**Hand-over after the site visit: folding-arm barrier for a basement car park**

The customer fits out basements with car stackers. At the foot of each open ramp they need a powered barrier that shuts one lane. Services hang low there, so the arm has to fold as it rises. We expect 1,000 a year. This is a mid-priced product: cost matters, but so do call-outs.

**Room**
- Nothing may rise above 2.0 m at any time.
- The stackers take cars up to 1.50 m high. These must pass under the open arm.
- The lane is 2.3 m wide, from the island to a wall. Closed, the arm must block at least 1.7 m of it, measured from the island, with its centre line 0.7 to 0.95 m above the floor.
- The island is 450 mm wide. Along the traffic the barrier may reach 200 mm from the middle of the anchors on the fitter's side, and 320 mm on the other.

**Site connections**
- Four M16 anchors are already cast in, centred on the island. They are 290 mm apart across it and 170 mm along it, and stand 28 mm proud.
- Two 8 mm cables, mains and commands, come up between the anchors, within 100 x 60 mm of the middle.
- Supply is 220 V AC, single phase. A ticket reader and a ground loop give the commands.

**Use**
- 200 openings a day for ten years, each within 6 s.
- People lean on the closed arm: 200 N down at the free end.
- If the arm meets a person or a car while closing, it must reopen and press with no more than 150 N, anywhere in its travel.
- In a power cut, one attendant with a key must be able to open it within a minute.
- Driven rain, dust and splash: IP54.
- At most 90 kg, because two people bring it down on a stair trolley.

## Design

**What the ramp asks for**

The low ceiling, the 1.50 m cars and the leaning load decide the arm. The 90 kg limit decides the housing and the balance. I take 200 N at the free end of the closed arm as the worst load.

**1. Folding under 2.0 m**

The main shaft sits 830 mm above the floor. The inner section swings up a quarter turn about it, and the elbow is 810 mm out. The outer section stays level throughout.
- Raised, the outer section's underside is at 830 + 810 - 50 = 1,590 mm, and the highest point, the horn above the elbow, is at 1,760 mm. A 700 mm inner arm would put the underside at 1,480 mm, too low for the cars.
- The alternative is an outer section that folds down beside the inner one. It would fit and would clear the lane completely, but it needs a chain drive through the arm to turn the elbow by 180 degrees. With cars limited to 1.50 m, the level arm does the job with one rod.

**2. A rod that never reaches dead centre**

A tie rod runs from a fixed post on the cabinet to a horn on the outer section. The horn pin is 120 mm behind the elbow and 105 mm above it, and the post has the same offset from the shaft. This makes a parallelogram, so the outer section can't tilt.
- The rod's lever about the elbow is 120 mm raised, about 159 mm halfway and 105 mm closed.
- Leaning on the tip pulls the rod with 200 x 1,285 / 105 = 2.4 kN. Its M10 thread (58 mm²) sees 42 MPa.
- The post holds the rod 83 mm off the wall, a moment of 0.2 kNm. To keep its 45 mm foot from tipping takes 200 / 0.0225 = 9 kN of clamping, which an M10 bolt gives.
- A brass adjuster with right- and left-hand threads sets the level.

**3. The arm**

Both sections are one aluminium 6063-T6 extrusion, 100 x 45 mm with 1.5 mm walls and two inner webs. Tubes inside it take the clamping of the bolts. Steel cheeks carry the elbow, which turns on a stainless sleeve in two PTFE-lined bushes. The inner section's end sweeps 60 mm round the elbow and the outer section starts at 90 mm, so the gap between them stays at 30 mm or more.

**4. Balance without dead weight**

Level, the arm weighs on the shaft with about 45 Nm. A counterweight could reach only 255 mm from the shaft before leaving the island, so it would need 45 / (9.81 x 0.255) = 18 kg and break the 90 kg limit. A 6 mm wire spring on a 100 mm rocker arm does the work instead.
- It pulls 32 N raised and 590 N closed. At 45 degrees it gives 31 Nm, against about 32 Nm of weight.
- Its hooks are the most stressed part: 590 x 18.5 / 21.2 = 515 MPa in bending.

**5. A drive that keeps the load off its teeth**

A worm wheel directly on the main shaft is simpler, but the leaning load would put about 165 Nm, or 3.7 kN, on its teeth. I use a crank and rocker: half a turn of the 50 mm crank gives a quarter turn of the arm.
- At both ends the crank rests on a rubber buffer 3 degrees past dead centre. The link then passes only 2 to 3 mm from the crank's axis, so its 165 / 0.05 = 3.3 kN turns the crank with about 7 Nm when closed.
- The crank also slows the arm gently at both ends.
- In between, a single-start worm with a lead angle of 4.85 degrees holds the balanced arm. With a broken spring it holds only if friction in the oiled mesh stays above 0.08, which has to be tested; if it doesn't, the motor needs a brake.
- The ratio is 44, so a stroke of 186 degrees takes 186 / 360 x 44 = 22.7 turns, or 4.5 s at 300 rpm.
- With a broken spring, the 32 Nm at 45 degrees needs about 1 Nm at the motor, at half efficiency. A 100 W gearmotor gives about 3 Nm.
- A handwheel on the worm's top end opens the arm in 23 turns. Returning power could spin it in the attendant's hand, so a magnetic switch behind the door's top edge cuts the motor's supply once the door tilts open.

**6. Shaft and gearcase**

The main shaft is 42CrMo4, 35 mm in its two 6207 bearings and 30 mm at the hub. Load and weight twist it with 162 + 45 = 207 Nm, or 39 MPa at 30 mm, key seats left aside. The push along the arm stresses it most where it steps down to 30 mm at the hub: 2.4 kN x 76.5 mm gives about 70 MPa. One iron casting, with its cover, holds the main shaft, crank shaft and worm in line and keeps the oil in.

**7. A cabinet that two people can carry**

The cabinet is 390 x 300 x 1,020 mm, in 2 mm steel on a 5 mm base plate. About 1.75 m² of sheet goes into it, so 3 mm would add 14 kg and pass the limit. A 10 mm plate inside the back wall takes the drive and the post.

The door stands on two coned pegs and is held by a cam lock. It closes on foam, squeezed from 6 to 4 mm. The cover's wing nuts can be reached only through the open door.

**8. Control**

A 24 V supply feeds a board that watches the motor's current, the loop and two limit sensors. Too much current while closing reopens the arm. The door switch carries the coil current of the motor's relay on the board, so the motor is dead with the door open, whatever the program does.

**Making 1,000 a year**
- Cabinet, cheeks, holder and panel: laser cut, folded where needed. No press tools to pay for.
- Gearcase and its cover: sand cast with draft and machining stock. Related seats are bored in one set-up.
- Arm: extruded, sawn, drilled and powder coated.
- Worm, shafts, pins and sleeves: turned; bearing seats ground.
- Wheel: bronze, hobbed to wrap round the worm.
- End caps: injection moulded.
- Bought: gearmotor, bearings, seals, rod ends, lock, door switch, power supply, handwheel and fasteners.

**Putting it together**
1. Weld and coat the cabinet, door, cover and holder.
2. Build the drive on the bench: crank shaft from the front, worm screwed in from below, main shaft from the back, then cover, motor and linkage.
3. Fit the wired panel, then hang the drive on four M10 studs.
4. Fit the holder, hook in the spring with the holder upright, then bolt on the arm and connect the rod.
5. Level the inner section at the link and the outer one at the adjuster. Set the spring with the link off. Glue the door switch to the lip above the opening, and hold its cable to the side wall with stick-on clips, clear of the rocker.
6. On site, lower the cabinet over the anchors, wire it, hang the door and hook on its cord.

**Check against the brief**

| Target | Verdict |
|---|---|
| Below 2.0 m | Met: 1.76 m |
| Cars of 1.50 m pass | To be checked with the soft edge on: 1.59 m without it, only 90 mm to spare |
| Blocks 1.7 m of lane | Met: 1.92 m |
| Centre line 0.7 to 0.95 m | Met: 0.83 m |
| Island 450 mm; reach 200 and 320 mm | Met: 390 mm; 153 and 281 mm |
| Anchors and cables | Met: 18 mm holes on the pattern; washer and nut end at 23 mm; two glands |
| 220 V; ticket reader and loop | Met for 220 V AC: a 150 W supply for a 100 W motor. The command cable has its terminals, but the board's inputs have still to be specified |
| Opens within 6 s | To be tested: 4.5 s plus soft start and creep, about 5.5 s |
| 200 N at the free end | Met by calculation: rod 42 MPa of 235; aluminium about 25 of 170; main shaft 97, bending and twist together, and crank shaft 131 (3.3 kN x 41.5 mm on 22 mm), both of 650 |
| 200 a day for ten years | To be tested, spring hooks and worm wheel first. The motor runs some 2,000 hours in 730,000 openings and as many closings; its maker must confirm that life |
| Closing force 150 N | Missed: at 45 degrees the motor's rated 2.9 Nm already presses down with 2.9 x 44 x 0.5 / 0.74 / 0.57 = 150 N, momentum aside, so the board's current limit must be set lower. It is well over 150 N in the first and last centimetres, where the crank's leverage is greatest. To be measured on site. A pressure-sensitive edge under both sections, ending short of the elbow, and on the free end must reopen the arm, soft enough to keep below 150 N while it stops. It takes part of the 90 mm above the cars, and its weight needs a tighter spring, which loads the hooks more. Its depth, its cable past the elbow and the shaft, and the spring's new setting have to be worked out |
| Opened by hand within a minute | To be tested: 23 turns. With the door on its cord, the handwheel is about 0.6 m behind the door's top edge, so the attendant must reach in from the side, or first unhook the cord and lift the door off |
| IP54 | To be tested |
| 90 kg | To be weighed: estimate 82 kg |
| Mid price | Not costed |

**Trade-offs, the first three still for the customer to agree to**
- Lifting the closed tip puts the slim rod in compression. It buckles at about 3.2 kN, or some 260 N at the tip.
- A car driven into the closed arm will bend it.
- The door has no hinge. Let go, it would fall outward, so a 400 mm cord between a hook on the door and one on the cabinet stops it at about 24 degrees. The fitter unhooks the cord to lift the door off, and must hook it on again. If the customer refuses a loose door, it needs a hinge.
- The spring leans by up to 3 degrees and bends its eye bolt on every stroke, which is why that bolt is M12.

The model below still lacks the soft edge. Of the door's cord it shows only the hooks. Please don't release it for production until the edge is in and the closing force has been measured.

design.py (build123d, millimetres) builds the pieces and their assembly, and ends with product, the parts list, where each made piece names the folder of its shop programs. Part 1 of 3:

FILE: design.py
from math import acos, cos, degrees, hypot, pi, radians, sin, sqrt, tan

from build123d import *


M6_CLEAR, M8_CLEAR, M10_CLEAR = 6.6, 9, 10.5
FLATS = {4: 7, 6: 10, 8: 13, 10: 16, 12: 18, 16: 24, 19: 22}  # hexagons, by thread

# Cabinet
WIDTH, HEIGHT, COVER_H, CORNER_R = 390, 1020, 60, 12
DEPTH = 300
SHEET, BEND_R, BASE_T = 2, 2, 5
RIM_Z = HEIGHT - COVER_H
BODY_TOP, RIM_H = RIM_Z - SHEET, COVER_H - SHEET
FRONT_Y, BACK_Y = -DEPTH / 2, DEPTH / 2
DOOR_W, DOOR_H, DOOR_GAP, DOOR_Z, LOCK_Z = 306, 949, 2, 6.6, 921
DOOR_DEEP, LIP_W, LIP_H = 24, 18, 22
LOCK_UP, DOOR_BEND, DOOR_CORNER = LOCK_Z - DOOR_Z - DOOR_H / 2, BEND_R + SHEET, SHEET + 0.5
FOAM, FOAM_SHUT, FOAM_W = 6, 4, 12  # gaskets, free and squeezed
LIP_Y = FRONT_Y + DOOR_DEEP + FOAM_SHUT
OPENING_W = DOOR_W + 2 * DOOR_GAP - 2 * LIP_W
LOCK_L, CAM_T, CAM_RAMP = LIP_Y + SHEET - FRONT_Y, 3, 2.4
PEG_X, PEG_IN, PEG_HOLE, PEG_SPIGOT, COVER_STUD_X, DOOR_EARTH = 100, 14, 9, 6, 170, 250
PEGS = [(x, FRONT_Y + PEG_IN) for x in (-PEG_X, PEG_X)]
TOP_OPENING = (310, 200)
ANCHORS = [(x, y) for x in (-145, 145) for y in (-85, 85)]  # four M16 floor anchors
FLOOR_OPENING, GLAND_PLATE, GLAND_Z, GLANDS = (140, 100, 20), (170, 130), BASE_T + 2, [(35, 20), (-35, 20)]
FLOOR_SCREWS = [(x, y) for x in (-75, 75) for y in (-55, 55)]
# Below the top gasket, on the lip and on the door: the door switch and its magnet, and the hooks of the door's cord
SWITCH, SWITCH_X, SWITCH_Z = (30, 12, 11), 70, BODY_TOP - FOAM_W - 7
CORD_HOOK, CORD_Z = (14, 9, 3), BODY_TOP - FOAM_W - 5.5

# Boom
BOOM_W, BOOM_T = 100, 45
BOOM_WALL, BOOM_BEVEL, WEB_AT = 1.5, (10, 8), 18
SHAFT_X, ELBOW_Z = -30, 1640
SHAFT_Z, BOOM_Y = 830, 233
ARM = ELBOW_Z - SHAFT_Z
INNER_TAIL, INNER_TIP = 90, 30  # beyond the shaft and the elbow
OUTER_FROM, OUTER_TO = 90, 1305
HORN = (120, 105)  # horn pin from the elbow, and rod anchor from the shaft
HORN_OUTLINE = [(-265, -37), (2, -37), (146, 88), (129, 124), (-72, 37), (-265, 37)]
OUTER_BOLTS = [(-x, z) for x in (125, 245) for z in (-25, 25)]
INNER_BOLTS = [(x, -98) for x in (-30, 30)]
CHEEK_T, CHEEK_W, CHEEK_L = 3, 80, 139
PACKER_T, BALL_W, LINK_BALL_W = 5, 14, 21
ROD_END, LINK_END = (10, 19, BALL_W, 28, 10.5), (16, 28.6, LINK_BALL_W, 42, 15)  # ISO 12240-4, series K: bore, ball, its width, eye, its width
BUSH_BORE, BUSH_D = 20, 23  # ISO 3547
HOUSING_D, HOUSING_SEAT, HOUSING_L = 30, 27, BOOM_T + 2 * CHEEK_T  # carries both elbow bushes in one bore
CHEEK_TUBE, CLAMP_TUBE, TUBE_L = (7, 10), (13, 18), BOOM_T - 0.2  # bore and outside of the tubes that the bolts clamp through
FORK = BOOM_T + 2 * PACKER_T
SPACER_L = (FORK - BALL_W) / 2
FILM_W, FILM_T = 36, 0.3
LONG_FILM, LONG_FILM_AT = 250, (560, 1015)
SHORT_FILM, SHORT_FILM_AT = 200, (292, 615)
ADJUSTER_D, ADJUSTER_L, ADJUSTER_AT, ROD_D = 20, 100, 32, 12
ADJUSTER_HOLES = (10, 8.5, 34, 5)  # thread, drill, depth of thread, tommy hole
ROD_THREAD, ROD_FROM, ROD_IN = 40, 25, 22
ROD_L = ARM - ROD_FROM - ADJUSTER_AT - ADJUSTER_L + ROD_IN
HOLDER_T, HOLDER_R, HOLDER_L, HOLDER_H, HOLDER_BOLT = 5, 6, 170, 36, 60
HUB_D, HUB_L, SPIGOT_D, SPIGOT_L, SPIGOT_FLAT, HUB_BORE_L, HUB_RECESS = 60, 49, 50, 4.5, 22, 40, 37
POST_D, POST_FOOT, POST_L = 30, 45, BOOM_Y - BALL_W / 2 - BACK_Y
HOLDER_HOLES = [(0, -HOLDER_BOLT, 13), (0, HOLDER_BOLT, 13)]
CAP_T, PLUG_L, PLUG_PLAY = 2.5, 14, 0.6
PACKER_X = sum(x for x, z in OUTER_BOLTS) / len(OUTER_BOLTS)
# Sections run along z from the elbow; their holes as (x, z, diameter)
INNER_SPAN, OUTER_SPAN = (-ARM - INNER_TAIL, INNER_TIP), (OUTER_FROM, OUTER_TO)
INNER_HOLES = [(0, 0, HOUSING_D + 0.5)] + [(x, z, CHEEK_TUBE[1] + 0.2) for x, z in INNER_BOLTS] + [
    (0, s * HOLDER_BOLT - ARM, CLAMP_TUBE[1] + 0.5) for s in (-1, 1)]
OUTER_HOLES = [(z, -x, CHEEK_TUBE[1] + 0.2) for x, z in OUTER_BOLTS]

# Drive, from the crank shaft's axis on the gearcase's back: x right, y up, z forward
PLATE_W, PLATE_H, PLATE_T = 360, 406, 10
CASE_Y = BACK_Y - SHEET - PLATE_T
CRANK_R, LINK_L, SPRING_ARM, ROCKER_ANGLE = 50, 220, 100, -45
LINK_ARM = hypot(CRANK_R, CRANK_R)  # half a turn of the crank gives a quarter turn of the rocker
OVER_CENTRE = 3  # the crank parks on its buffers this far past each dead centre, so the linkage locks the boom
MAIN = (CRANK_R, LINK_L)
CRANK_X, CRANK_Z = SHAFT_X - CRANK_R, SHAFT_Z - LINK_L
MODULE, TEETH, HELIX, PRESSURE, BACKLASH, WHEEL_W, WHEEL_D, CENTRES = 2, 44, 4.85, 20, 0.2, 20, 93, 56
LEAD = pi * MODULE / cos(radians(HELIX))
WHEEL_PITCH_R = TEETH * LEAD / (2 * pi)
HOB_R, THROAT = 13, 1.2  # the hob's plunge, which hollows the flanks to the worm
RIM_R = CENTRES - WHEEL_PITCH_R - MODULE  # the tips curve round the worm's core
WORM_D, WORM_ROOT, WORM_L, WORM_NECK, WORM_COLLAR, WORM_RELIEF = 27.6, 18.6, 40, 18, 30, 11
WORM_FLOOR = 1.35  # width of the thread groove at its root
CASE_DEEP, MESH_Z, FLOOR_T, STOCK, LID_T, LID_HUB_Z = 88, 54, 12, 2.5, 10, 26
TUB, TUB_X, CAVITY_R, MOTOR_FACE, BOSS_D = (146, 140), 16.5, 50, -74, 70
MAIN_D, MAIN_DEEP, MAIN_SEAT, MAIN_EXIT, MAIN_RELIEF = 89, 112, 106, 64, 75
BEAM, BEAM_W, BEAM_H, LUG_W = [(-26, 50), (22, 210)], 22, 42, 44  # the beam passes beside the handwheel and takes the link's thrust
B6207, NJ205, B6005, B6201 = (35, 72, 17), (25, 52, 15), (25, 47, 12), (12, 32, 10)  # bearings: bore, outside, width
# Each bearing has one tight ring: these three are pressed on their shafts (k5; the rollers m6) and slide into their seats (H7)
SEAT_6207, SEAT_205, SEAT_6005 = (size[1] + 0.02 for size in (B6207, NJ205, B6005))
MAIN_FIT, CRANK_FIT, WORM_FIT = B6207[0] + 0.01, NJ205[0] + 0.02, B6005[0] + 0.01
SEAT_6201, WORM_SLIP = B6201[1] - 0.02, B6201[0] - 0.02  # this one is pressed into the case, and the worm slides into it
END_FLOAT = 0.2  # of each shaft between its bearing seats
CRANK_SEAL, WORM_SEAL, TIP_SEAL = (25, 40, 7), (30, 40, 7), (10, 22, 7)  # DIN 3760: shaft, outside, width
SPIGOT_DEEP, TOP_SEAT, TIP_SEAL_AT, WORM_END, WORM_TIP_D, WORM_FLAT = 3, 55, 61, 98, 10, 18
WORM_FOOT, COLLAR_END = MOTOR_FACE + SPIGOT_DEEP, -WORM_L / 2 - WORM_RELIEF
WORM_SEAL_AT = WORM_FOOT + B6005[2] + 1
MOTOR_SHAFT, WORM_BORE_L, WORM_KEYWAY_L, KEY_RELIEF = 14, 32, 21, (19, 3)
REAR_SEAT, SEAL_Z = 14, 22.5
LUGS = [((TUB_X, 0), 180), (MAIN, 128)]  # middle and stud pitch of each pair
CASE_STUDS = [(x + s * pitch / 2, y) for (x, y), pitch in LUGS for s in (-1, 1)]
STUD_HOLE = 11
BEARING_SPACER, BEARING_GAP = (63, 71), MAIN_SEAT - 2 * B6207[2] - 0.3  # bore, outside and length of the tube between the outer rings
LID_SCREWS = [(x, s * y) for x, y in ((-42, 44), (21, 61), (81, 52)) for s in (-1, 1)]
LID_JACKS, OIL_PLUGS, PLUG_FACE = [(50, 57), (50, -57)], [(56, 30), (56, -35)], 19  # the upper plug is filler and level, the lower the drain
MOTOR_SCREWS = [p.position for p in PolarLocations(35, 4, 45)]  # 60 mm gearhead flange, PCD 70
LID_TAP, MOTOR_TAP, SENSOR_TAP, TAIL_TAP = (6, 5, 14, 17), (5, 4.2, 12, 15), (3, 2.5, 6, 7.5), (12, 10.2, 24, 30)  # thread, drill, their depths
MOTOR_SPIGOT, WORM_PASS, LID_EXIT, STOP_DEEP = 50, 36, 30, 14
WORM_BORES = [(MOTOR_SPIGOT, SPIGOT_DEEP), (SEAT_6005, SPIGOT_DEEP + B6005[2]), (WORM_SEAL[1], WORM_SEAL_AT + WORM_SEAL[2] - MOTOR_FACE),
              (WORM_PASS, 40), (SEAT_6201, TOP_SEAT + END_FLOAT - MOTOR_FACE), (TIP_SEAL[1], 148)]
LID_BORES = [(SEAT_205, NJ205[2] + END_FLOAT), (CRANK_SEAL[1], SEAL_Z), (LID_EXIT, LID_HUB_Z)]
LEVER_Z, LEVER_T, LEVER_W, ROCKER_W = 116, 25, 36, 40
CRANK_HUB, MAIN_HUB, WHEEL_HUB = (22, 6, 2.8), (30, 8, 3.3), (30, 8, 3.3)  # bore, width and depth of the keyway, DIN 6885
CRANK_COLLAR, MAIN_COLLAR = 35, 42
CRANK_CLAMP, ROCKER_CLAMP, CLAMP_END, SLIT = 21, 29, 11, 2
STOP_D, STOP_SLIP, BUFFER_D, STOP_Y, SENSOR_PITCH, SENSOR_T, SPOT_FACE = 10, 10.05, 20, 54, 22, 3, (12, 1.6)
STOP = Vector(-(LEVER_W + BUFFER_D) / 2, STOP_Y).rotate(Axis.Z, OVER_CENTRE)
STOPS = [(STOP.X, s * STOP.Y) for s in (1, -1)]
SENSOR_SCREWS = [(s * SENSOR_PITCH / 2, y) for y in (CRANK_R, -CRANK_R) for s in (-1, 1)]
LID_CLIP = (78, 20)
HUB_Z = CASE_Y - (BOOM_Y - BOOM_T / 2 - HOLDER_T - HUB_L)
TAIL_Z, PIN_Z = HUB_Z - HUB_BORE_L + 1, LEVER_Z + LEVER_T
CRANK_SLIP, MAIN_SLIP, WHEEL_FIT, SEAL_TRACK = CRANK_HUB[0] - 0.03, MAIN_HUB[0] - 0.03, WHEEL_HUB[0] + 0.05, CRANK_SEAL[0] - 0.05
# Key seats, as (floor from the axis, z, width, length)
CRANK_KEY, WHEEL_KEY = (CRANK_HUB[0] / 2 - 3.5, LEVER_Z + LEVER_T / 2, 6, 20), (WHEEL_HUB[0] / 2 - 4, MESH_Z - 5, 8, 28)
ROCKER_KEY, HUB_KEY = (MAIN_HUB[0] / 2 - 4, LEVER_Z + 17, 8, 32), (MAIN_HUB[0] / 2 - 4, HUB_Z - 20, 8, 32)
PIN_D, PIN_FIT, PIN_SLIP, PIN_STEM, PIN_COLLAR = 16, 16.04, 15.97, LEVER_T - 3, 22
LINK_GAP, SPRING_GAP = 6, 16  # lengths of the pins' collars
CLIP_D, CLIP_W, CLIP_AT, PIN_L = 12, 1.35, LINK_BALL_W + 0.1, 26  # groove for DIN 6799 and the pin's end, from the collar
LINK_D, LINK_FROM, LINK_END_L = 25, 40, 66  # a turnbuckle that levels the boom, by 4.6 degrees a turn
LINK_HOLES = (16, 14, 36, 8)  # thread, drill, depth of thread, tommy hole
ROLLER_D, ROLLER_L, ROLLER_BORE, HOOK_R, HOOK_ROOT = 29, 20, 18, 4, 24
SPRING_D, SPRING_WIRE, SPRING_COILS, SPRING_FREE, SPRING_L = 43, 6, 66, 468, 476  # wound 0.1 open, without initial tension; balances the boom at 45 degrees
EYE_THREAD, EYE_L, EYE_D, EYE_W, EYE_HOLE = 12, 140, 25, 14, 13  # eye bolt DIN 444, and its hole in the spring anchor
CHANNEL_T, CHANNEL_W, CHANNEL_H, CHANNEL_L, CHANNEL_Z = 4, 50, 30, WIDTH - 2 * SHEET, 180
SPRING_X = SHAFT_X + SPRING_ARM * cos(radians(ROCKER_ANGLE))
SPRING_Y = CASE_Y - PIN_Z - SPRING_GAP - ROLLER_L / 2
SPRING_PIN_Z = SHAFT_Z + SPRING_ARM * sin(radians(ROCKER_ANGLE))
SPRING_TOP = SPRING_PIN_Z + (HOOK_ROOT + SPRING_WIRE) / 2  # middle of the upper hook's wire
EYE_Z = SPRING_TOP - SPRING_L - 1.4  # the lower hook bears on both edges of the eye
ROD_X, ROD_Z = SHAFT_X + HORN[0], SHAFT_Z + HORN[1]
PLATE_STUDS = [(CRANK_X + x, CRANK_Z + y) for x, y in CASE_STUDS]

# Electrics, from the panel's middle
PANEL_X, PANEL_Z, PANEL_W, PANEL_H = 98, 370, 160, 340
PANEL_STUDS = [(x, y) for x in (-68, 68) for y in (-160, 160)]
BOX_Y, BOX_W, BOX_H, BOX_DEEP, BOX_WALL, BOARD_Z = 95, 150, 110, 45, 2.5, 12
BOARD_W, BOARD_H, BOARD_T, BOARD_R = 120, 80, 1.6, 2
BOARD_SCREWS = [(x, y) for x in (-55, 55) for y in (-35, 35)]
BOX_SCREWS = [(x, y) for x in (-69, 69) for y in (-49, 49)]
BOX_POST, BOX_SEAL, BOX_LID_Z, BOX_LID_T = 9, 2, BOX_DEEP + 1.6, 3
TERMINAL_Y, TERMINALS = -34, {"supply": 42, "motor": 22, "open": -2, "closed": -16, "commands": -37, "door": 49}
WIRE_D, SENSOR_CABLE, SITE_CABLE = 2.5, 4, 8
BOX_ENTRIES = [(TERMINALS[name] + s * WIRE_D, WIRE_D) for name in ("supply", "motor") for s in (-1, 1)] + [
    (TERMINALS["open"], SENSOR_CABLE), (TERMINALS["closed"], SENSOR_CABLE), (TERMINALS["commands"], SITE_CABLE),
    (TERMINALS["door"], SENSOR_CABLE)]
RAIL_Y, MAINS_X, BREAKER_X, SUPPLY_X = -55, -45, -12, 36
CLIP_EAR, CLIP_Y, COMMAND_CLIP = 6, -140, (-70, 10)
BOX_LUGS = [(-50, 63), (50, -63)]
SMALL_STUDS = [(x, BOX_Y + y) for x, y in BOX_LUGS] + [
    (-55, RAIL_Y), (55, RAIL_Y), (MAINS_X + SITE_CABLE + CLIP_EAR, CLIP_Y), (COMMAND_CLIP[0], COMMAND_CLIP[1] + SITE_CABLE + CLIP_EAR)]
EARTHS = [(-100, y) for y in (-75, -115, -155)]  # a bare stud each for the mains, the power supply and the door
WALL_STUDS = [(PANEL_X + x, PANEL_Z + y, 6) for x, y in PANEL_STUDS + EARTHS]
WALL_HOLES = WALL_STUDS + [(ROD_X, ROD_Z, M10_CLEAR), (SHAFT_X, SHAFT_Z, B6207[0] + 2)]

UP = (Align.CENTER, Align.CENTER, Align.MIN)
DOWN = (Align.CENTER, Align.CENTER, Align.MAX)


def mirrored(half):
    """The corners of a symmetric fold line, from those on its right."""
    return [(-x, y, r) for x, y, r in reversed(half)] + half


def channel(width, height, t, r):
    """Fold line of a channel whose underside lies on y = 0."""
    return mirrored([((width - t) / 2, t / 2, r), ((width - t) / 2, height, 0)])


def stepped(start, *steps, edge=0.5):
    """Corners of a shaft, from (diameter, end) of each step, or (diameter, end, diameter there) of a lead-in; both ends are chamfered."""
    corners = []
    for d, end, *cone in steps:
        corners += [(d, start), (*(cone or [d]), end)]
        start = end
    (d0, z0), *between, (d1, z1) = dict.fromkeys(corners)
    return [(d0 - 2 * edge, z0), (d0, z0 + edge), *between, (d1, z1 - edge), (d1 - 2 * edge, z1)]


# Fold lines: corners of the sheet's middle plane, with their inside radii
SIDE_X, WALL_Y, REBATE_X = (WIDTH - SHEET) / 2, (DEPTH - SHEET) / 2, (DOOR_W + SHEET) / 2 + DOOR_GAP
BODY_FOLD = mirrored([(SIDE_X, WALL_Y, CORNER_R - SHEET), (SIDE_X, -WALL_Y, CORNER_R - SHEET), (REBATE_X, -WALL_Y, BEND_R),
                      (REBATE_X, LIP_Y + SHEET / 2, BEND_R), (OPENING_W / 2, LIP_Y + SHEET / 2, 0)])
RIM_FOLD = channel(WIDTH, DEPTH / 2, SHEET, CORNER_R - SHEET)
HOLDER_FOLD = channel(BOOM_W + 2 * HOLDER_T + 2, HOLDER_H, HOLDER_T, HOLDER_R)
ANCHOR_FOLD = channel(CHANNEL_W, CHANNEL_H, CHANNEL_T, CHANNEL_T)

# Turned pieces: corners as (diameter, z)
WORM = stepped(WORM_FOOT, (WORM_FIT, WORM_FOOT + B6005[2]), (WORM_COLLAR, COLLAR_END - 3), (WORM_COLLAR, COLLAR_END, WORM_D),
               (WORM_NECK, -WORM_L / 2), (WORM_D, WORM_L / 2), (WORM_NECK, TOP_SEAT - B6201[2]), (WORM_SLIP, TOP_SEAT),
               (WORM_SLIP, TOP_SEAT + 2, WORM_TIP_D + 1), (WORM_TIP_D - 0.03, WORM_END))
# The wheel finds its key on a lead-in before it is pressed home; the seal's track is a little under the bearing's seat
CRANK_SHAFT = stepped(REAR_SEAT, (CRANK_FIT, REAR_SEAT + NJ205[2]), (WHEEL_HUB[0] - 0.2, MESH_Z - WHEEL_W / 2, WHEEL_FIT), (WHEEL_FIT, MESH_Z + WHEEL_W / 2),
                      (CRANK_COLLAR, CASE_DEEP), (CRANK_FIT, CASE_DEEP + NJ205[2]), (CRANK_FIT, CASE_DEEP + NJ205[2] + 1, SEAL_TRACK),
                      (SEAL_TRACK, LEVER_Z - 3), (SEAL_TRACK, LEVER_Z, CRANK_HUB[0] + 1), (CRANK_SLIP, PIN_Z))
MAIN_SHAFT = stepped(TAIL_Z, (MAIN_SLIP, HUB_Z), (MAIN_FIT - 2, HUB_Z + 3, MAIN_FIT), (MAIN_FIT, B6207[2]), (MAIN_COLLAR, MAIN_SEAT - B6207[2]),
                     (MAIN_FIT, LEVER_Z - 3), (MAIN_FIT, LEVER_Z, MAIN_FIT - 2), (MAIN_SLIP, PIN_Z + 11))
MAIN_CORE = [(MAIN_EXIT, -STOCK), (MAIN_EXIT, B6207[2]), (MAIN_RELIEF, B6207[2] + 6), (MAIN_RELIEF, MAIN_SEAT - B6207[2] - 6),
             (MAIN_EXIT, MAIN_SEAT - B6207[2]), (MAIN_EXIT, MAIN_DEEP)]
LINK_PIN, SPRING_PIN = (stepped(-PIN_STEM, (PIN_FIT, 0), (PIN_COLLAR, gap), (PIN_SLIP, gap + PIN_L)) for gap in (LINK_GAP, SPRING_GAP))
LINK, SPRING_ROLLER = stepped(0, (LINK_D, LINK_L - 2 * LINK_FROM), edge=1), stepped(0, (ROLLER_D, ROLLER_L))
BUSH_HOUSING = stepped(0, (HOUSING_SEAT + 0.04, CHEEK_T), (HOUSING_D, HOUSING_L - CHEEK_T), (HOUSING_SEAT + 0.04, HOUSING_L), edge=0.3)
DOOR_PEG = [(PEG_SPIGOT, 2 - BASE_T), (PEG_SPIGOT, 0), (PEG_HOLE - 1, 0), (PEG_HOLE - 1, 5), (3, 12)]
HUB = stepped(-HUB_L - SPIGOT_L, (SPIGOT_D, -HUB_L), (HUB_D, 0))
ELBOW_SLEEVE, HORN_SPACER = stepped(0, (BUSH_BORE - 0.05, FORK)), stepped(0, (16, SPACER_L))
ANCHOR_POST = [(POST_FOOT - 1, 0), (POST_FOOT, 0.5), (POST_FOOT, 10), (POST_D, 10), (POST_D, POST_L - 12), (15, POST_L)]
TIE_ROD = stepped(0, (10, ROD_THREAD), (ROD_D, ROD_L - ROD_THREAD), (10, ROD_L), edge=1)
ADJUSTER = [(16, 0), (ADJUSTER_D, 6), (ADJUSTER_D, ADJUSTER_L - 6), (16, ADJUSTER_L)]

def folded(corners, t):
    with BuildSketch() as section:
        with BuildLine():
            FilletPolyline(*[c[:2] for c in corners], radius=[c[2] + t / 2 for c in corners[1:-1]])
        trace(line_width=t)
    return section.sketch


def turned(steps):
    """A round piece along z, from (diameter, z) corners that begin and end on its end faces."""
    with BuildPart() as part:
        with BuildSketch(Plane.XZ):
            Polygon((0, steps[0][1]), *[(d / 2, z) for d, z in steps], (0, steps[-1][1]), align=None)
        revolve(axis=Axis.Z)
    return part.part


def plate(w, h, t, r, holes=(), window=None):
    """A flat rectangle with (x, y, diameter) holes and a (w, h, r) window."""
    with BuildPart() as part:
        with BuildSketch():
            RectangleRounded(w, h, r) if r else Rectangle(w, h)
            if window:
                RectangleRounded(*window, mode=Mode.SUBTRACT)
            for x, y, d in holes:
                with Locations((x, y)):
                    Circle(d / 2, mode=Mode.SUBTRACT)
        extrude(amount=t)
    return part.part


def ring(bore, outside, length):
    with BuildPart() as part:
        Cylinder(outside / 2, length, align=UP)
        Hole(bore / 2)
    return part.part


def tapped(thread, drill, thread_deep, drill_deep):
    """The room of a blind tapped hole, down from z = 0."""
    return turned([(drill, -drill_deep), (drill, -thread_deep), (thread, -thread_deep), (thread, 0)])


def keyway(bore, width, deep):
    with BuildSketch() as sketch:
        Circle(bore / 2)
        Rectangle(bore / 2 + deep, width, align=(Align.MIN, Align.CENTER))
    return sketch.sketch

# ---- Cabinet

def make_base(screws=FLOOR_SCREWS):
    holes = [(x, y, d) for places, d in ((ANCHORS, 18), (screws, 4), (PEGS, PEG_SPIGOT + 0.2)) for x, y in places]
    return plate(WIDTH, DEPTH, BASE_T, CORNER_R, holes, FLOOR_OPENING)


def make_door_peg():
    return turned(DOOR_PEG)


def make_gland_plate():
    return plate(*GLAND_PLATE, SHEET, 8, [(x, y, 4.5) for x, y in FLOOR_SCREWS] + [(x, y, 16.3) for x, y in GLANDS])


def make_floor_gasket():
    return plate(*GLAND_PLATE, 3, 8, [(x, y, 4.5) for x, y in FLOOR_SCREWS], FLOOR_OPENING)


def make_body():
    with BuildPart() as part:
        with BuildSketch(Plane.XY.offset(BASE_T)):
            add(folded(BODY_FOLD, SHEET))
        extrude(amount=BODY_TOP - BASE_T)
        with BuildSketch(Plane.XZ.offset(-BACK_Y)):
            for x, z, d in WALL_HOLES:
                with Locations((x, z)):
                    Circle(d / 2)
        extrude(amount=SHEET, mode=Mode.SUBTRACT)
    return part.part


def make_top_frame():
    return plate(WIDTH, DEPTH, SHEET, CORNER_R, [(x, 0, 7) for x in (-COVER_STUD_X, COVER_STUD_X)], (*TOP_OPENING, 20))


def make_door_lip():
    return plate(OPENING_W, LIP_H, SHEET, 0)


def make_door_switch():
    """The housing of a reed contact; its magnet has the same."""
    return plate(*SWITCH, 1)


def make_cord_hook():
    """It stands on x = 0, and the cord's loop drops into its notch."""
    length, height, t = CORD_HOOK
    with BuildPart() as part:
        with BuildSketch() as sketch:
            Rectangle(length, height, align=(Align.MIN, Align.CENTER))
            fillet(sketch.vertices().group_by(Axis.X)[-1], 2)
            with Locations((8, height / 2)):
                RectangleRounded(4, 8, 1.5, mode=Mode.SUBTRACT)
        extrude(amount=t)
    return part.part


def make_drive_plate(studs=PLATE_STUDS):
    with BuildPart() as part:
        with BuildSketch():
            with Locations((0, BODY_TOP - PLATE_H / 2)):
                RectangleRounded(PLATE_W, PLATE_H, 10)
            for x, z, d in [(x, z, 10) for x, z in studs] + [(ROD_X, ROD_Z, M10_CLEAR), (SHAFT_X, SHAFT_Z, MAIN_EXIT)]:
                with Locations((x, z)):
                    Circle(d / 2, mode=Mode.SUBTRACT)
        extrude(amount=PLATE_T)
    return part.part


def make_spring_anchor():
    with BuildPart() as part:
        with BuildSketch(Plane.YZ):
            add(folded(ANCHOR_FOLD, CHANNEL_T))
        extrude(amount=CHANNEL_L / 2, both=True)
        with Locations((SPRING_X, 0)):
            Hole(EYE_HOLE / 2)
    return part.part


def make_cover_rim():
    with BuildPart() as part:
        with BuildSketch():
            add(folded(RIM_FOLD, SHEET))
        extrude(amount=RIM_H)
    return part.part


def make_cover_top():
    return plate(WIDTH, DEPTH, SHEET, CORNER_R)


def make_cover_frame():
    studs = [(x, 0, 6) for x in (-COVER_STUD_X, COVER_STUD_X)]
    return plate(WIDTH - 2 * SHEET, DEPTH - 2 * SHEET, SHEET, CORNER_R - SHEET, studs, (*TOP_OPENING, 20))


def lock_hole():
    """Double D of a 19 mm cam lock."""
    with BuildSketch() as sketch:
        Circle(9.6)
        Rectangle(16.2, 20, mode=Mode.INTERSECT)
    return sketch.sketch


def make_door():
    """A tray, face down on z = 0, with its top toward -y."""
    # The slits at its corners are welded shut before coating
    with BuildPart() as part:
        for plane, across, along in ((Plane.XZ, DOOR_W, DOOR_H), (Plane.YZ, DOOR_H, DOOR_W)):
            with BuildSketch(plane):
                add(folded(channel(across, DOOR_DEEP, SHEET, BEND_R), SHEET))
            extrude(amount=along / 2 - DOOR_BEND, both=True)
        with BuildSketch(Plane.XY.offset(DOOR_BEND)):  # the flanges close the corners
            with GridLocations(DOOR_W - SHEET, 0, 2, 1):
                Rectangle(SHEET, DOOR_H)
            with GridLocations(0, DOOR_H - SHEET, 1, 2):
                Rectangle(DOOR_W - 2 * DOOR_CORNER, SHEET)
        extrude(amount=DOOR_DEEP - DOOR_BEND)
        with BuildSketch():
            with Locations((0, -LOCK_UP)):
                add(lock_hole())
        extrude(amount=SHEET, mode=Mode.SUBTRACT)
        with BuildSketch(Plane.XZ.offset(-DOOR_H / 2)):
            with Locations((-PEG_X, PEG_IN), (PEG_X, PEG_IN)):
                Circle(PEG_HOLE / 2)
        extrude(amount=SHEET, mode=Mode.SUBTRACT)
        with Locations(Plane.YZ.offset(DOOR_W / 2) * Pos(DOOR_EARTH, PEG_IN)):
            Hole(3, SHEET)
    return part.part


def make_gasket(w, h, r):
    return plate(w, h, FOAM, r, window=(w - 2 * FOAM_W, h - 2 * FOAM_W, 1))


def make_door_gasket():
    """Laid against the rebate's walls, so that the door's edge can't leave it."""
    with BuildPart() as part:
        add(make_gasket(DOOR_W + 2 * DOOR_GAP, BODY_TOP - BASE_T, 0))
        sides = part.edges().filter_by(Axis.Y).group_by(Axis.Z)[0].sort_by(Axis.X)
        fillet([sides[0], sides[-1]], BEND_R)
    return part.part


def make_lock_body():
    with BuildPart() as part:
        Cone(13, 11, 3, align=UP)
        with BuildSketch():
            Circle(9.5)
            Rectangle(16, 20, mode=Mode.INTERSECT)
        extrude(amount=0.5 - LOCK_L)
        Hole(6.6)
    return part.part


def make_lock_plug():
    with BuildPart() as part:
        with Locations((0, 0, 3)):
            Cylinder(6.5, LOCK_L + 3, align=DOWN)
            Box(8, 1.6, 12, align=DOWN, mode=Mode.SUBTRACT)
        with Locations((0, 0, -LOCK_L)):
            Box(8, 8, CAM_T - 0.2, align=DOWN)
            Cylinder(2, 20, mode=Mode.SUBTRACT)
    return part.part


def make_lock_cam():
    with BuildPart() as part:
        with BuildSketch():
            with Locations((0, 7)):
                RectangleRounded(26, 32, 9)
            Rectangle(8.05, 8.05, mode=Mode.SUBTRACT)
        extrude(amount=-CAM_T)
        with BuildSketch(Plane.XZ.offset(-6)):  # the ramp draws the door in over 40 degrees of the key
            Polygon((4, 0), (-13, 0), (-13, -CAM_RAMP), align=None)
        extrude(amount=-25, mode=Mode.SUBTRACT)
    return part.part


# ---- Drive

def tub_outline():
    with BuildSketch() as sketch:
        with Locations((TUB_X, 0)):
            Rectangle(*TUB)
        fillet(sketch.vertices().group_by(Axis.X)[0], 45)
        fillet(sketch.vertices().group_by(Axis.X)[-1], 8)
    return sketch.sketch


def cast_gearcase():
    """The iron as it leaves the sand, with stock on back, front and motor pad."""
    back, tall = Plane.XY.offset(-STOCK), CASE_DEEP + 2 * STOCK
    with BuildPart() as part:
        with BuildSketch(back):
            add(tub_outline())
            with Locations((CENTRES - 3, MOTOR_FACE - STOCK - 1.5)):
                RectangleRounded(70, 20, 3, align=(Align.CENTER, Align.MIN))
        extrude(amount=tall, taper=1)
        with BuildSketch(back):
            with Locations(MAIN):
                Circle(MAIN_D / 2)
        extrude(amount=MAIN_DEEP + STOCK, taper=1)
        with BuildSketch(back):
            SlotArc(Edge.make_line(*BEAM), BEAM_W)
        extrude(amount=BEAM_H + STOCK, taper=1)
        with BuildSketch(back):
            for middle, pitch in LUGS:
                with Locations(middle):
                    SlotCenterToCenter(pitch, LUG_W)
        extrude(amount=FLOOR_T + STOCK, taper=1)
        fillet(part.edges().filter_by_position(Axis.Z, FLOOR_T - 0.1, FLOOR_T + 0.1).filter_by(
            lambda e: e.length > LUG_W - 3 and min((e @ 0.5 - Vector(*p, FLOOR_T)).length for p in CASE_STUDS) < LUG_W / 2 - 2), 3)
        with BuildSketch(back.offset(tall)) as cavity:
            Circle(CAVITY_R)
            Rectangle(CENTRES + 20, 84, align=(Align.MIN, Align.CENTER))
            fillet(cavity.vertices().filter_by_position(Axis.X, 1, 90), 8)
        extrude(amount=FLOOR_T - CASE_DEEP - STOCK, taper=1.5, mode=Mode.SUBTRACT)
        with Locations((0, 0, FLOOR_T)):
            Cone(BOSS_D / 2, BOSS_D / 2 - 1, REAR_SEAT + NJ205[2] - FLOOR_T, align=UP)
            Cone(22, 23, REAR_SEAT + NJ205[2] - FLOOR_T, align=UP, mode=Mode.SUBTRACT)
        fillet(part.edges().filter_by_position(Axis.Z, FLOOR_T - 0.1, FLOOR_T + 0.1).filter_by(
            lambda e: abs((e @ 0.5).Y) < CAVITY_R and -CAVITY_R < (e @ 0.5).X < CENTRES + 20), 3)
    return part.part


def make_gearcase():
    motor_pad = Plane((CENTRES, MOTOR_FACE, MESH_Z), x_dir=(1, 0, 0), z_dir=(0, -1, 0))
    with BuildPart() as part:
        add(cast_gearcase())
        split(bisect_by=Plane.XY)
        split(bisect_by=motor_pad, keep=Keep.BOTTOM)
        with Locations((TUB_X, 0, CASE_DEEP)):
            Box(LINK_L, LINK_L, STOCK, align=UP, mode=Mode.SUBTRACT)
        with Locations(MAIN):
            add(turned(MAIN_CORE), mode=Mode.SUBTRACT)
            Cylinder(SEAT_6207 / 2, MAIN_SEAT + END_FLOAT, align=UP, mode=Mode.SUBTRACT)
        with Locations((0, 0, REAR_SEAT)):
            Cylinder(SEAT_205 / 2, CASE_DEEP, align=UP, mode=Mode.SUBTRACT)
        with Locations(*[(x, y, FLOOR_T) for x, y in CASE_STUDS]):
            Hole(STUD_HOLE / 2)
        with Locations(Plane.XY.offset(CASE_DEEP)):
            with Locations(*LID_SCREWS):
                add(tapped(*LID_TAP), mode=Mode.SUBTRACT)
            with Locations(*STOPS):
                Hole(STOP_D / 2, STOP_DEEP)
                Hole(STOP_D / 2 - 0.1, STOP_DEEP + 1)
        with Locations(motor_pad):
            for d, deep in WORM_BORES:
                Cylinder(d / 2, deep, align=DOWN, mode=Mode.SUBTRACT)
            with Locations(*MOTOR_SCREWS):
                add(tapped(*MOTOR_TAP), mode=Mode.SUBTRACT)
    return part.part


def cast_gear_cover():
    with BuildPart() as part:
        with BuildSketch(Plane.XY.offset(-STOCK)):
            add(tub_outline())
        extrude(amount=LID_T + STOCK, taper=2)
        with Locations((0, 0, LID_T)):
            Cone(34, 33, LID_HUB_Z - LID_T, align=UP)
        fillet(part.edges().filter_by_position(Axis.Z, LID_T - 0.1, LID_T + 0.1).filter_by(lambda e: e.is_closed), 3)
        with Locations((0, 0, -STOCK)):
            Cone(11.5, 12.5, LID_HUB_Z + STOCK, align=UP, mode=Mode.SUBTRACT)
    return part.part


def make_gear_cover():
    with BuildPart() as part:
        add(cast_gear_cover())
        split(bisect_by=Plane.XY)
        for d, deep in LID_BORES:
            Cylinder(d / 2, deep, align=UP, mode=Mode.SUBTRACT)
        with Locations(Plane.XY.offset(LID_T)):
            with Locations(*LID_SCREWS):
                CounterBoreHole(M6_CLEAR / 2, SPOT_FACE[0] / 2, SPOT_FACE[1])
            with Locations(*STOPS):
                Hole(STOP_SLIP / 2)
            with Locations(*OIL_PLUGS):
                CounterBoreHole(6, PLUG_FACE / 2, SPOT_FACE[1])
            with Locations(*LID_JACKS):
                Hole(LID_TAP[0] / 2)
            with Locations(*SENSOR_SCREWS, LID_CLIP):
                add(tapped(*SENSOR_TAP), mode=Mode.SUBTRACT)
    return part.part


def make_worm():
    start, flank = -4.5 * LEAD, (WORM_D + 2 - WORM_ROOT) / 2 * tan(radians(PRESSURE))
    with BuildPart() as groove:
        with BuildSketch(Plane.XZ):
            Polygon((WORM_ROOT / 2, -WORM_FLOOR / 2), (WORM_D / 2 + 1, -WORM_FLOOR / 2 - flank),
                    (WORM_D / 2 + 1, WORM_FLOOR / 2 + flank), (WORM_ROOT / 2, WORM_FLOOR / 2), align=None)
        sweep(path=Edge.make_helix(LEAD, LEAD, WORM_ROOT / 2), is_frenet=True)
    with BuildPart() as part:
        add(turned(WORM))
        for turn in range(9):
            add(Pos(0, 0, start + turn * LEAD) * groove.part, mode=Mode.SUBTRACT)
        with BuildSketch(Plane.XY.offset(WORM_FOOT)):
            add(keyway(MOTOR_SHAFT, 5, 2.3))
        extrude(amount=WORM_KEYWAY_L, mode=Mode.SUBTRACT)
        with Locations((0, 0, WORM_FOOT)):
            Cylinder(MOTOR_SHAFT / 2, WORM_BORE_L, align=UP, mode=Mode.SUBTRACT)
        with Locations((0, 0, WORM_FOOT + WORM_KEYWAY_L)):  # run-out for the keyway
            Cylinder(KEY_RELIEF[0] / 2, KEY_RELIEF[1], align=UP, mode=Mode.SUBTRACT)
        with Locations((WORM_TIP_D / 2, 0, WORM_END)):  # flat for the handwheel's set screw
            Box(2, WORM_TIP_D, WORM_FLAT, align=DOWN, mode=Mode.SUBTRACT)
    return part.part


def tooth_gap(z):
    """A gap of the wheel at z from its middle plane: toward the faces it narrows round the worm."""
    rise = min(HOB_R - sqrt(HOB_R ** 2 - z ** 2), THROAT)
    base_r, radii = WHEEL_PITCH_R * cos(radians(PRESSURE)), (WHEEL_PITCH_R - 1.25 * MODULE, WHEEL_PITCH_R, WHEEL_D / 2 + 0.2)
    wide, middle = LEAD / 2 + BACKLASH - 2 * rise * tan(radians(PRESSURE)), pi / TEETH + z * tan(radians(HELIX)) / WHEEL_PITCH_R

    def involute(r):
        return tan(acos(base_r / r)) - acos(base_r / r)

    halves = [wide / (2 * WHEEL_PITCH_R) + involute(r) - involute(WHEEL_PITCH_R) for r in radii]
    left, right = ([Vector(r, 0).rotate(Axis.Z, degrees(middle + s * half)) for r, half in zip(radii, halves)] for s in (1, -1))
    with BuildSketch(Plane.XY.offset(WHEEL_W / 2 + z)) as gap:
        with BuildLine():
            ThreePointArc(right)
            Line(right[-1], left[-1])
            ThreePointArc(left[::-1])
            Line(left[0], right[0])
        make_face()
    return gap.sketch.face()


def make_worm_wheel():
    # The flanks follow the worm over the middle 11 mm, and run on straight to the faces
    levels = sorted(s * z for z in (2, sqrt(2 * HOB_R * THROAT), WHEEL_W / 2 + 1) for s in (-1, 1))
    gap = Solid.make_loft([tooth_gap(z).outer_wire() for z in levels], ruled=True)
    with BuildPart() as part:
        Cylinder(WHEEL_D / 2, WHEEL_W, align=UP)
        with Locations((0, 0, WHEEL_W / 2)):
            Torus(CENTRES, RIM_R, mode=Mode.SUBTRACT)
        with BuildSketch():
            add(keyway(*WHEEL_HUB))
        extrude(amount=WHEEL_W, mode=Mode.SUBTRACT)
        with PolarLocations(0, TEETH):
            add(gap, mode=Mode.SUBTRACT)
    return part.part


def keyed_shaft(corners, *keys):
    with BuildPart() as part:
        add(turned(corners))
        for floor, z, width, length in keys:
            with BuildSketch(Plane.YZ.offset(floor)):
                with Locations((0, z)):
                    SlotOverall(length, width, rotation=90)
            extrude(amount=width, mode=Mode.SUBTRACT)
    return part.part


def make_crank_shaft():
    return keyed_shaft(CRANK_SHAFT, WHEEL_KEY, CRANK_KEY)


def make_main_shaft():
    with BuildPart() as part:
        add(keyed_shaft(MAIN_SHAFT, HUB_KEY, ROCKER_KEY))
        with Locations((0, 0, TAIL_Z)):
            add(tapped(*TAIL_TAP), rotation=(180, 0, 0), mode=Mode.SUBTRACT)
    return part.part


def make_bearing_spacer():
    return ring(*BEARING_SPACER, BEARING_GAP)


def make_key(seat, height):
    floor, z, width, length = seat
    with BuildPart() as part:
        with BuildSketch(Plane.YZ.offset(floor) * Pos(0, z)):
            SlotOverall(length, width, rotation=90)
        extrude(amount=height)
    return part.part


def crank_outline():
    with BuildSketch() as sketch:
        Rectangle(CRANK_R + LEVER_W / 2, LEVER_W, align=(Align.MIN, Align.CENTER))
        Rectangle(CRANK_CLAMP + CLAMP_END, LEVER_W, align=(Align.MAX, Align.CENTER))
        fillet(sketch.vertices().group_by(Axis.X)[0], 3)
        fillet(sketch.vertices().group_by(Axis.X)[-1], 8)
    return sketch.sketch


def rocker_outline():
    with BuildSketch() as sketch:
        with Locations(((SPRING_ARM - LINK_ARM) / 2, 0)):
            SlotCenterToCenter(SPRING_ARM + LINK_ARM, ROCKER_W)
        Rectangle(LEVER_W, ROCKER_CLAMP + CLAMP_END, align=(Align.CENTER, Align.MIN))
        with Locations((0, -ROCKER_W / 2)):
            Trapezoid(130, 8, 10, rotation=180, align=(Align.CENTER, Align.MIN))
        fillet(sketch.vertices().filter_by_position(Axis.X, -LEVER_W, LEVER_W).filter_by_position(Axis.Y, 0, 50), 2)
    return sketch.sketch

def clamp_lever(outline, hub, pins, clamp, angle):
    """Keyed lever with a slit toward angle, drawn shut by an M8 screw."""
    with BuildPart() as part:
        with BuildSketch():
            add(outline)
            add(keyway(*hub), mode=Mode.SUBTRACT)
            with Locations(*[(x, 0) for x in pins]):
                Circle(PIN_D / 2, mode=Mode.SUBTRACT)
            Rectangle(clamp + CLAMP_END, SLIT, rotation=angle, align=(Align.MIN, Align.CENTER), mode=Mode.SUBTRACT)
        extrude(amount=LEVER_T)
        with Locations(clamp_screw(clamp, angle)):
            Cylinder(4, LEVER_W, align=DOWN, mode=Mode.SUBTRACT)
            Cylinder(M8_CLEAR / 2, LEVER_W / 2, align=DOWN, mode=Mode.SUBTRACT)
    return part.part


def clamp_screw(clamp, angle):
    return Rot(0, 0, angle) * Pos(clamp, -LEVER_W / 2, LEVER_T / 2) * Rot(90, 0, 0)


def make_crank():
    return clamp_lever(crank_outline(), CRANK_HUB, [CRANK_R], CRANK_CLAMP, 180)


def make_rocker():
    return clamp_lever(rocker_outline(), MAIN_HUB, [-LINK_ARM, SPRING_ARM], ROCKER_CLAMP, 90)


def turnbuckle(corners, thread, core, deep, tommy):
    """A sleeve that is tapped right hand below and left hand above, with a hole for a tommy bar."""
    length = corners[-1][1]
    with BuildPart() as part:
        add(turned(corners))
        Hole(core / 2)
        with Locations((0, 0, 0), (0, 0, length - deep)):
            Cylinder(thread / 2, deep, align=UP, mode=Mode.SUBTRACT)
        with Locations(Plane.YZ * Pos(0, length / 2)):
            Hole(tommy / 2)
    return part.part

def make_link():
    return turnbuckle(LINK, *LINK_HOLES)


def clipped_pin(corners, gap):
    with BuildPart() as part:
        add(turned(corners))
        add(Pos(0, 0, gap + CLIP_AT) * ring(CLIP_D, PIN_COLLAR, CLIP_W), mode=Mode.SUBTRACT)
    return part.part


def make_link_pin():
    return clipped_pin(LINK_PIN, LINK_GAP)


def make_spring_pin():
    return clipped_pin(SPRING_PIN, SPRING_GAP)


def make_spring_roller():
    with BuildPart() as part:
        add(turned(SPRING_ROLLER))
        Hole(ROLLER_BORE / 2)
        with Locations((0, 0, ROLLER_L / 2)):
            Torus(HOOK_ROOT / 2 + HOOK_R, HOOK_R, mode=Mode.SUBTRACT)
    return part.part


def make_spring():
    r, end = (SPRING_D - SPRING_WIRE) / 2, 5 * SPRING_WIRE
    with BuildPart() as part:
        add(Pos(0, 0, end) * ring(SPRING_D - 2 * SPRING_WIRE, SPRING_D, SPRING_L - 2 * end))
        with Locations(*[Plane.XZ * Pos(0, z) for z in (r, SPRING_L - r)]):
            Torus(r, SPRING_WIRE / 2)
        Cylinder(SPRING_D, SPRING_L, align=UP, mode=Mode.INTERSECT)
    return part.part


def make_eye_bolt():
    with BuildPart() as part:
        Cylinder(EYE_THREAD / 2, EYE_L, align=DOWN)
        Cylinder(EYE_D / 2, EYE_W, rotation=(0, 90, 0))
        Cylinder(EYE_THREAD / 2, EYE_W, rotation=(0, 90, 0), mode=Mode.SUBTRACT)
    return part.part


def make_motor():
    """Planetary gearmotor with a 60 mm flange, 50 spigot; its flange face is z = 0."""
    with BuildPart() as part:
        add(turned([(54, -235), (60, -232), (60, -75), (58, -75), (58, -10)]))
        add(Pos(0, 0, -10) * plate(60, 60, 10, 4, [(p.X, p.Y, 5.5) for p in MOTOR_SCREWS]))
        add(ring(40, MOTOR_SPIGOT - 0.02, SPIGOT_DEEP))
        Hole(MOTOR_SHAFT / 2 + 0.05, 20)
    return part.part


def make_motor_shaft():
    with BuildPart() as part:
        add(turned(stepped(-19.9, (MOTOR_SHAFT - 0.02, 30))))
        with Locations((0, 0, 5)):
            Box(MOTOR_SHAFT / 2 + 2, 4.98, WORM_KEYWAY_L - 3, align=(Align.MIN, Align.CENTER, Align.MIN))
    return part.part


def make_handwheel():
    with BuildPart() as part:
        add(turned([(24, 0), (24, 16), (76, 16), (80, 18), (80, 26), (76, 28), (64, 28), (60, 24)]))
        add(Pos(0, -30, 24) * turned([(12, 0), (12, 8), (16, 30), (16, 43), (11, 46)]))  # revolving handle
        Cylinder(WORM_TIP_D / 2, 22, align=UP, mode=Mode.SUBTRACT)
        with Locations(Plane.YZ.offset(12) * Pos(0, 9)):
            Hole(2.5, 10)
    return part.part


def make_sensor():
    with BuildPart() as part:
        add(plate(30, 14, SENSOR_T, 2, [(s * SENSOR_PITCH / 2, 0, 3.2) for s in (-1, 1)]))
        Box(14, 14, 14, align=UP)
    return part.part


# ---- Boom

def boom_section():
    with BuildSketch() as sketch:
        (x, y), (a, b) = (BOOM_W / 2, BOOM_T / 2), BOOM_BEVEL
        outside = Polygon((x, b - y), (x, y - b), (x - a, y), (a - x, y), (-x, y - b), (-x, b - y), (a - x, -y), (x - a, -y), align=None)
        offset(outside, -BOOM_WALL, kind=Kind.INTERSECTION, mode=Mode.SUBTRACT)
        with GridLocations(2 * WEB_AT, 0, 2, 1):
            Rectangle(BOOM_WALL, BOOM_T)
    return sketch.sketch


def boom(span, holes):
    with BuildPart() as part:
        with BuildSketch(Plane.XY.offset(span[0])):
            add(boom_section())
        extrude(amount=span[1] - span[0])
        for x, z, d in holes:
            with Locations(Plane.XZ * Pos(x, z)):
                Hole(d / 2)
    return part.part


def make_inner_section():
    return boom(INNER_SPAN, INNER_HOLES)


def make_outer_section():
    return boom(OUTER_SPAN, OUTER_HOLES)


def make_end_cap():
    w, h = 2 * WEB_AT - BOOM_WALL - PLUG_PLAY, BOOM_T - 2 * BOOM_WALL - PLUG_PLAY
    with BuildPart() as part:
        extrude(Face(boom_section().face().outer_wire()), CAP_T, dir=(0, 0, 1), taper=2)
        with BuildSketch():
            RectangleRounded(w, h, 4)
            RectangleRounded(w - 4, h - 4, 2, mode=Mode.SUBTRACT)
        extrude(amount=-PLUG_L, taper=0.5)
        floor = part.faces().filter_by(Plane.XY).filter_by_position(Axis.Z, -0.1, 0.1).sort_by(SortBy.AREA)[0]
        fillet(floor.edges(), 0.8)
    return part.part


def make_reflector(length):
    return plate(length, FILM_W, FILM_T, 1)


def make_horn_cheek():
    with BuildPart() as part:
        with BuildSketch() as sketch:
            Polygon(*HORN_OUTLINE, align=None)
            fillet(sketch.vertices().filter_by_position(Axis.X, -100, 200), 14)
            fillet(sketch.vertices().group_by(Axis.X)[0], 3)
        extrude(amount=CHEEK_T)
        with Locations(*OUTER_BOLTS):
            Hole(M6_CLEAR / 2)
        with Locations((0, 0), HORN):
            Hole(M10_CLEAR / 2)
    return part.part


def make_packer():
    return plate(160, 74, PACKER_T, 3, [(x - PACKER_X, z, M6_CLEAR) for x, z in OUTER_BOLTS])


def make_inner_cheek(seat=HOUSING_SEAT):
    with BuildPart() as part:
        with BuildSketch():
            with Locations((0, INNER_TIP)):
                RectangleRounded(CHEEK_W, CHEEK_L, 3, align=(Align.CENTER, Align.MAX))
        extrude(amount=CHEEK_T)
        Hole(seat / 2)
        with Locations(*INNER_BOLTS):
            Hole(M6_CLEAR / 2)
    return part.part


def make_bush():
    with BuildPart() as part:
        add(turned([(BUSH_D + 0.05, -10), (BUSH_D + 0.05, 0), (30, 0), (30, 1.5)]))
        Hole(BUSH_BORE / 2)
    return part.part


def make_cheek_tube():
    return ring(*CHEEK_TUBE, TUBE_L)


def make_clamp_tube():
    return ring(*CLAMP_TUBE, TUBE_L)


def sleeve(corners, bore=M10_CLEAR):
    with BuildPart() as part:
        add(turned(corners))
        Hole(bore / 2)
    return part.part


def make_bush_housing():
    return sleeve(BUSH_HOUSING, BUSH_D)


def make_elbow_sleeve():
    return sleeve(ELBOW_SLEEVE)


def make_horn_spacer():
    return sleeve(HORN_SPACER)


def make_anchor_post():
    return sleeve(ANCHOR_POST)


def make_adjuster():
    return turnbuckle(ADJUSTER, *ADJUSTER_HOLES)


def make_tie_rod():
    return turned(TIE_ROD)


def make_rod_end(size, shank, length, thread_deep=0):
    """Its shank points toward -y."""
    bore, ball, _, eye, eye_w = size
    with BuildPart() as part:
        Cylinder(eye / 2, eye_w)
        with BuildSketch(Plane.XZ.offset(ball / 2 + 2.5)):
            Circle(shank / 2)
        extrude(amount=length - ball / 2 - 2.5)
        Sphere(ball / 2 + 0.05, mode=Mode.SUBTRACT)
        if thread_deep:
            with Locations(Plane.XZ.offset(length)):
                Hole(bore / 2, thread_deep)
    return part.part


def make_rod_ball(size):
    bore, ball, width, *_ = size
    with BuildPart() as part:
        Sphere(ball / 2)
        Box(2 * ball, 2 * ball, width, mode=Mode.INTERSECT)
        Hole(bore / 2 + 0.02)
    return part.part


def holder_holes():
    """The flat sets the hub's keyway for welding."""
    with BuildSketch() as sketch:
        Circle(SPIGOT_D / 2 + 0.2)
        with PolarLocations(SPIGOT_FLAT + 0.2, 1, -ROCKER_ANGLE):
            Rectangle(SPIGOT_D, SPIGOT_D, align=(Align.MIN, Align.CENTER), mode=Mode.SUBTRACT)
        for x, y, d in HOLDER_HOLES:
            with Locations((x, y)):
                Circle(d / 2)
    return sketch.sketch


def make_holder():
    with BuildPart() as part:
        with BuildSketch(Plane.XZ):
            add(folded(HOLDER_FOLD, HOLDER_T))
        extrude(amount=HOLDER_L / 2, both=True)
        with BuildSketch():
            add(holder_holes())
        extrude(amount=HOLDER_T, mode=Mode.SUBTRACT)
    return part.part


def make_hub():
    with BuildPart() as part:
        add(turned(HUB))
        with BuildSketch():
            add(keyway(*MAIN_HUB))
        extrude(amount=-HUB_BORE_L, mode=Mode.SUBTRACT)
        with Locations((SPIGOT_FLAT, 0, -HUB_L)):
            Box(SPIGOT_D, SPIGOT_D, SPIGOT_L, align=(Align.MIN, Align.CENTER, Align.MAX), mode=Mode.SUBTRACT)
        with Locations((0, 0, -HUB_BORE_L)):
            Cylinder(HUB_RECESS / 2, HUB_L, align=DOWN, mode=Mode.SUBTRACT)
    return part.part


def make_clamp_bar():
    return plate(60, HOLDER_L, HOLDER_T, 5, HOLDER_HOLES)


# ---- Electrics

def make_panel():
    return plate(PANEL_W, PANEL_H, SHEET, 5, [(x, y, 7) for x, y in PANEL_STUDS] + [(x, y, 4) for x, y in SMALL_STUDS])


def make_board():
    return plate(BOARD_W, BOARD_H, BOARD_T, BOARD_R, [(x, y, 3.2) for x, y in BOARD_SCREWS])


def make_box():
    with BuildPart() as part:
        add(plate(BOX_W, BOX_H, BOX_DEEP, 6))
        with Locations(*BOX_LUGS):  # outside the seal
            add(plate(14, 20, BOX_WALL, 2, [(0, 0, 4.5)]))
        with BuildSketch(Plane.XY.offset(BOX_WALL)):
            RectangleRounded(BOX_W - 2 * BOX_WALL, BOX_H - 2 * BOX_WALL, 3.5)
        extrude(amount=BOX_DEEP, mode=Mode.SUBTRACT)
        for places, top, pilot in ((BOARD_SCREWS, BOARD_Z, 2.2), (BOX_SCREWS, BOX_DEEP, 2.6)):
            with Locations(*[(x, y, top) for x, y in places]):
                Cylinder(BOX_POST / 2, top, align=DOWN)
                Hole(pilot / 2, min(top - 2, 16))
        for x, d in BOX_ENTRIES:  # the membranes close round their cables
            with Locations(Plane.XZ.offset(BOX_H / 2) * Pos(x, BOARD_Z + 5)):
                Hole(d / 2, BOX_WALL)
    return part.part


def make_box_gasket():
    with BuildPart() as part:
        add(plate(BOX_W, BOX_H, BOX_SEAL, 6, window=(BOX_W - 2 * BOX_WALL, BOX_H - 2 * BOX_WALL, 3.5)))
        with Locations(*BOX_SCREWS):
            Cylinder(BOX_POST / 2, BOX_SEAL, align=UP)
            Hole(1.9)
    return part.part


def make_box_lid():
    return plate(BOX_W, BOX_H, BOX_LID_T, 6, [(x, y, 3.8) for x, y in BOX_SCREWS])


def rail_section():
    """Top-hat rail, EN 60715, 35 x 7.5."""
    with BuildSketch() as sketch:
        Polygon((-13.5, 0), (13.5, 0), (13.5, 6.5), (17.5, 6.5), (17.5, 7.5), (12.5, 7.5), (12.5, 1), (-12.5, 1),
                (-12.5, 7.5), (-17.5, 7.5), (-17.5, 6.5), (-13.5, 6.5), align=None)
    return sketch.sketch


def make_rail():
    with BuildPart() as part:
        with BuildSketch(Plane.YZ):
            add(rail_section())
        extrude(amount=65, both=True)
        with Locations(*[(x, 0) for x, y in SMALL_STUDS[2:4]]):
            Hole(2.25)
    return part.part


def make_rail_unit(w, h, deep, nose=0):
    with BuildPart() as part:
        with Locations((0, 0, 7.5)):
            Box(w, h, deep, align=UP)
            Box(w, 45, deep + nose, align=UP)
        with BuildSketch(Plane.YZ):  # the catches that snap behind the rail
            Polygon((17.5, 7.5), (17.5, 6.5), (16.9, 6.5), (18, 3), (19.5, 3), (19.5, 7.5), align=None)
            mirror(about=Plane.YZ)
        extrude(amount=w / 2, both=True)
    return part.part


def make_cable_clip(cable, hole):
    reach, r = cable + CLIP_EAR, cable / 2 + 2
    with BuildPart() as part:
        with Locations(((CLIP_EAR - reach) / 2, 0)):
            Box(reach + CLIP_EAR, 12, 1.5, align=UP)
        Hole(hole / 2)
        with Locations(Plane.XZ * Pos(-reach, r)):
            Cylinder(r, 12)
            Cylinder(cable / 2, 12, mode=Mode.SUBTRACT)
    return part.part


def make_earth_tag():
    with BuildPart() as part:
        Cylinder(6, 1, align=UP)
        Box(5, 18, 1, align=(Align.CENTER, Align.MIN, Align.MIN))
        with Locations((0, 14)):
            Box(5, 8, 4, align=UP)
        Hole(3.2)
    return part.part
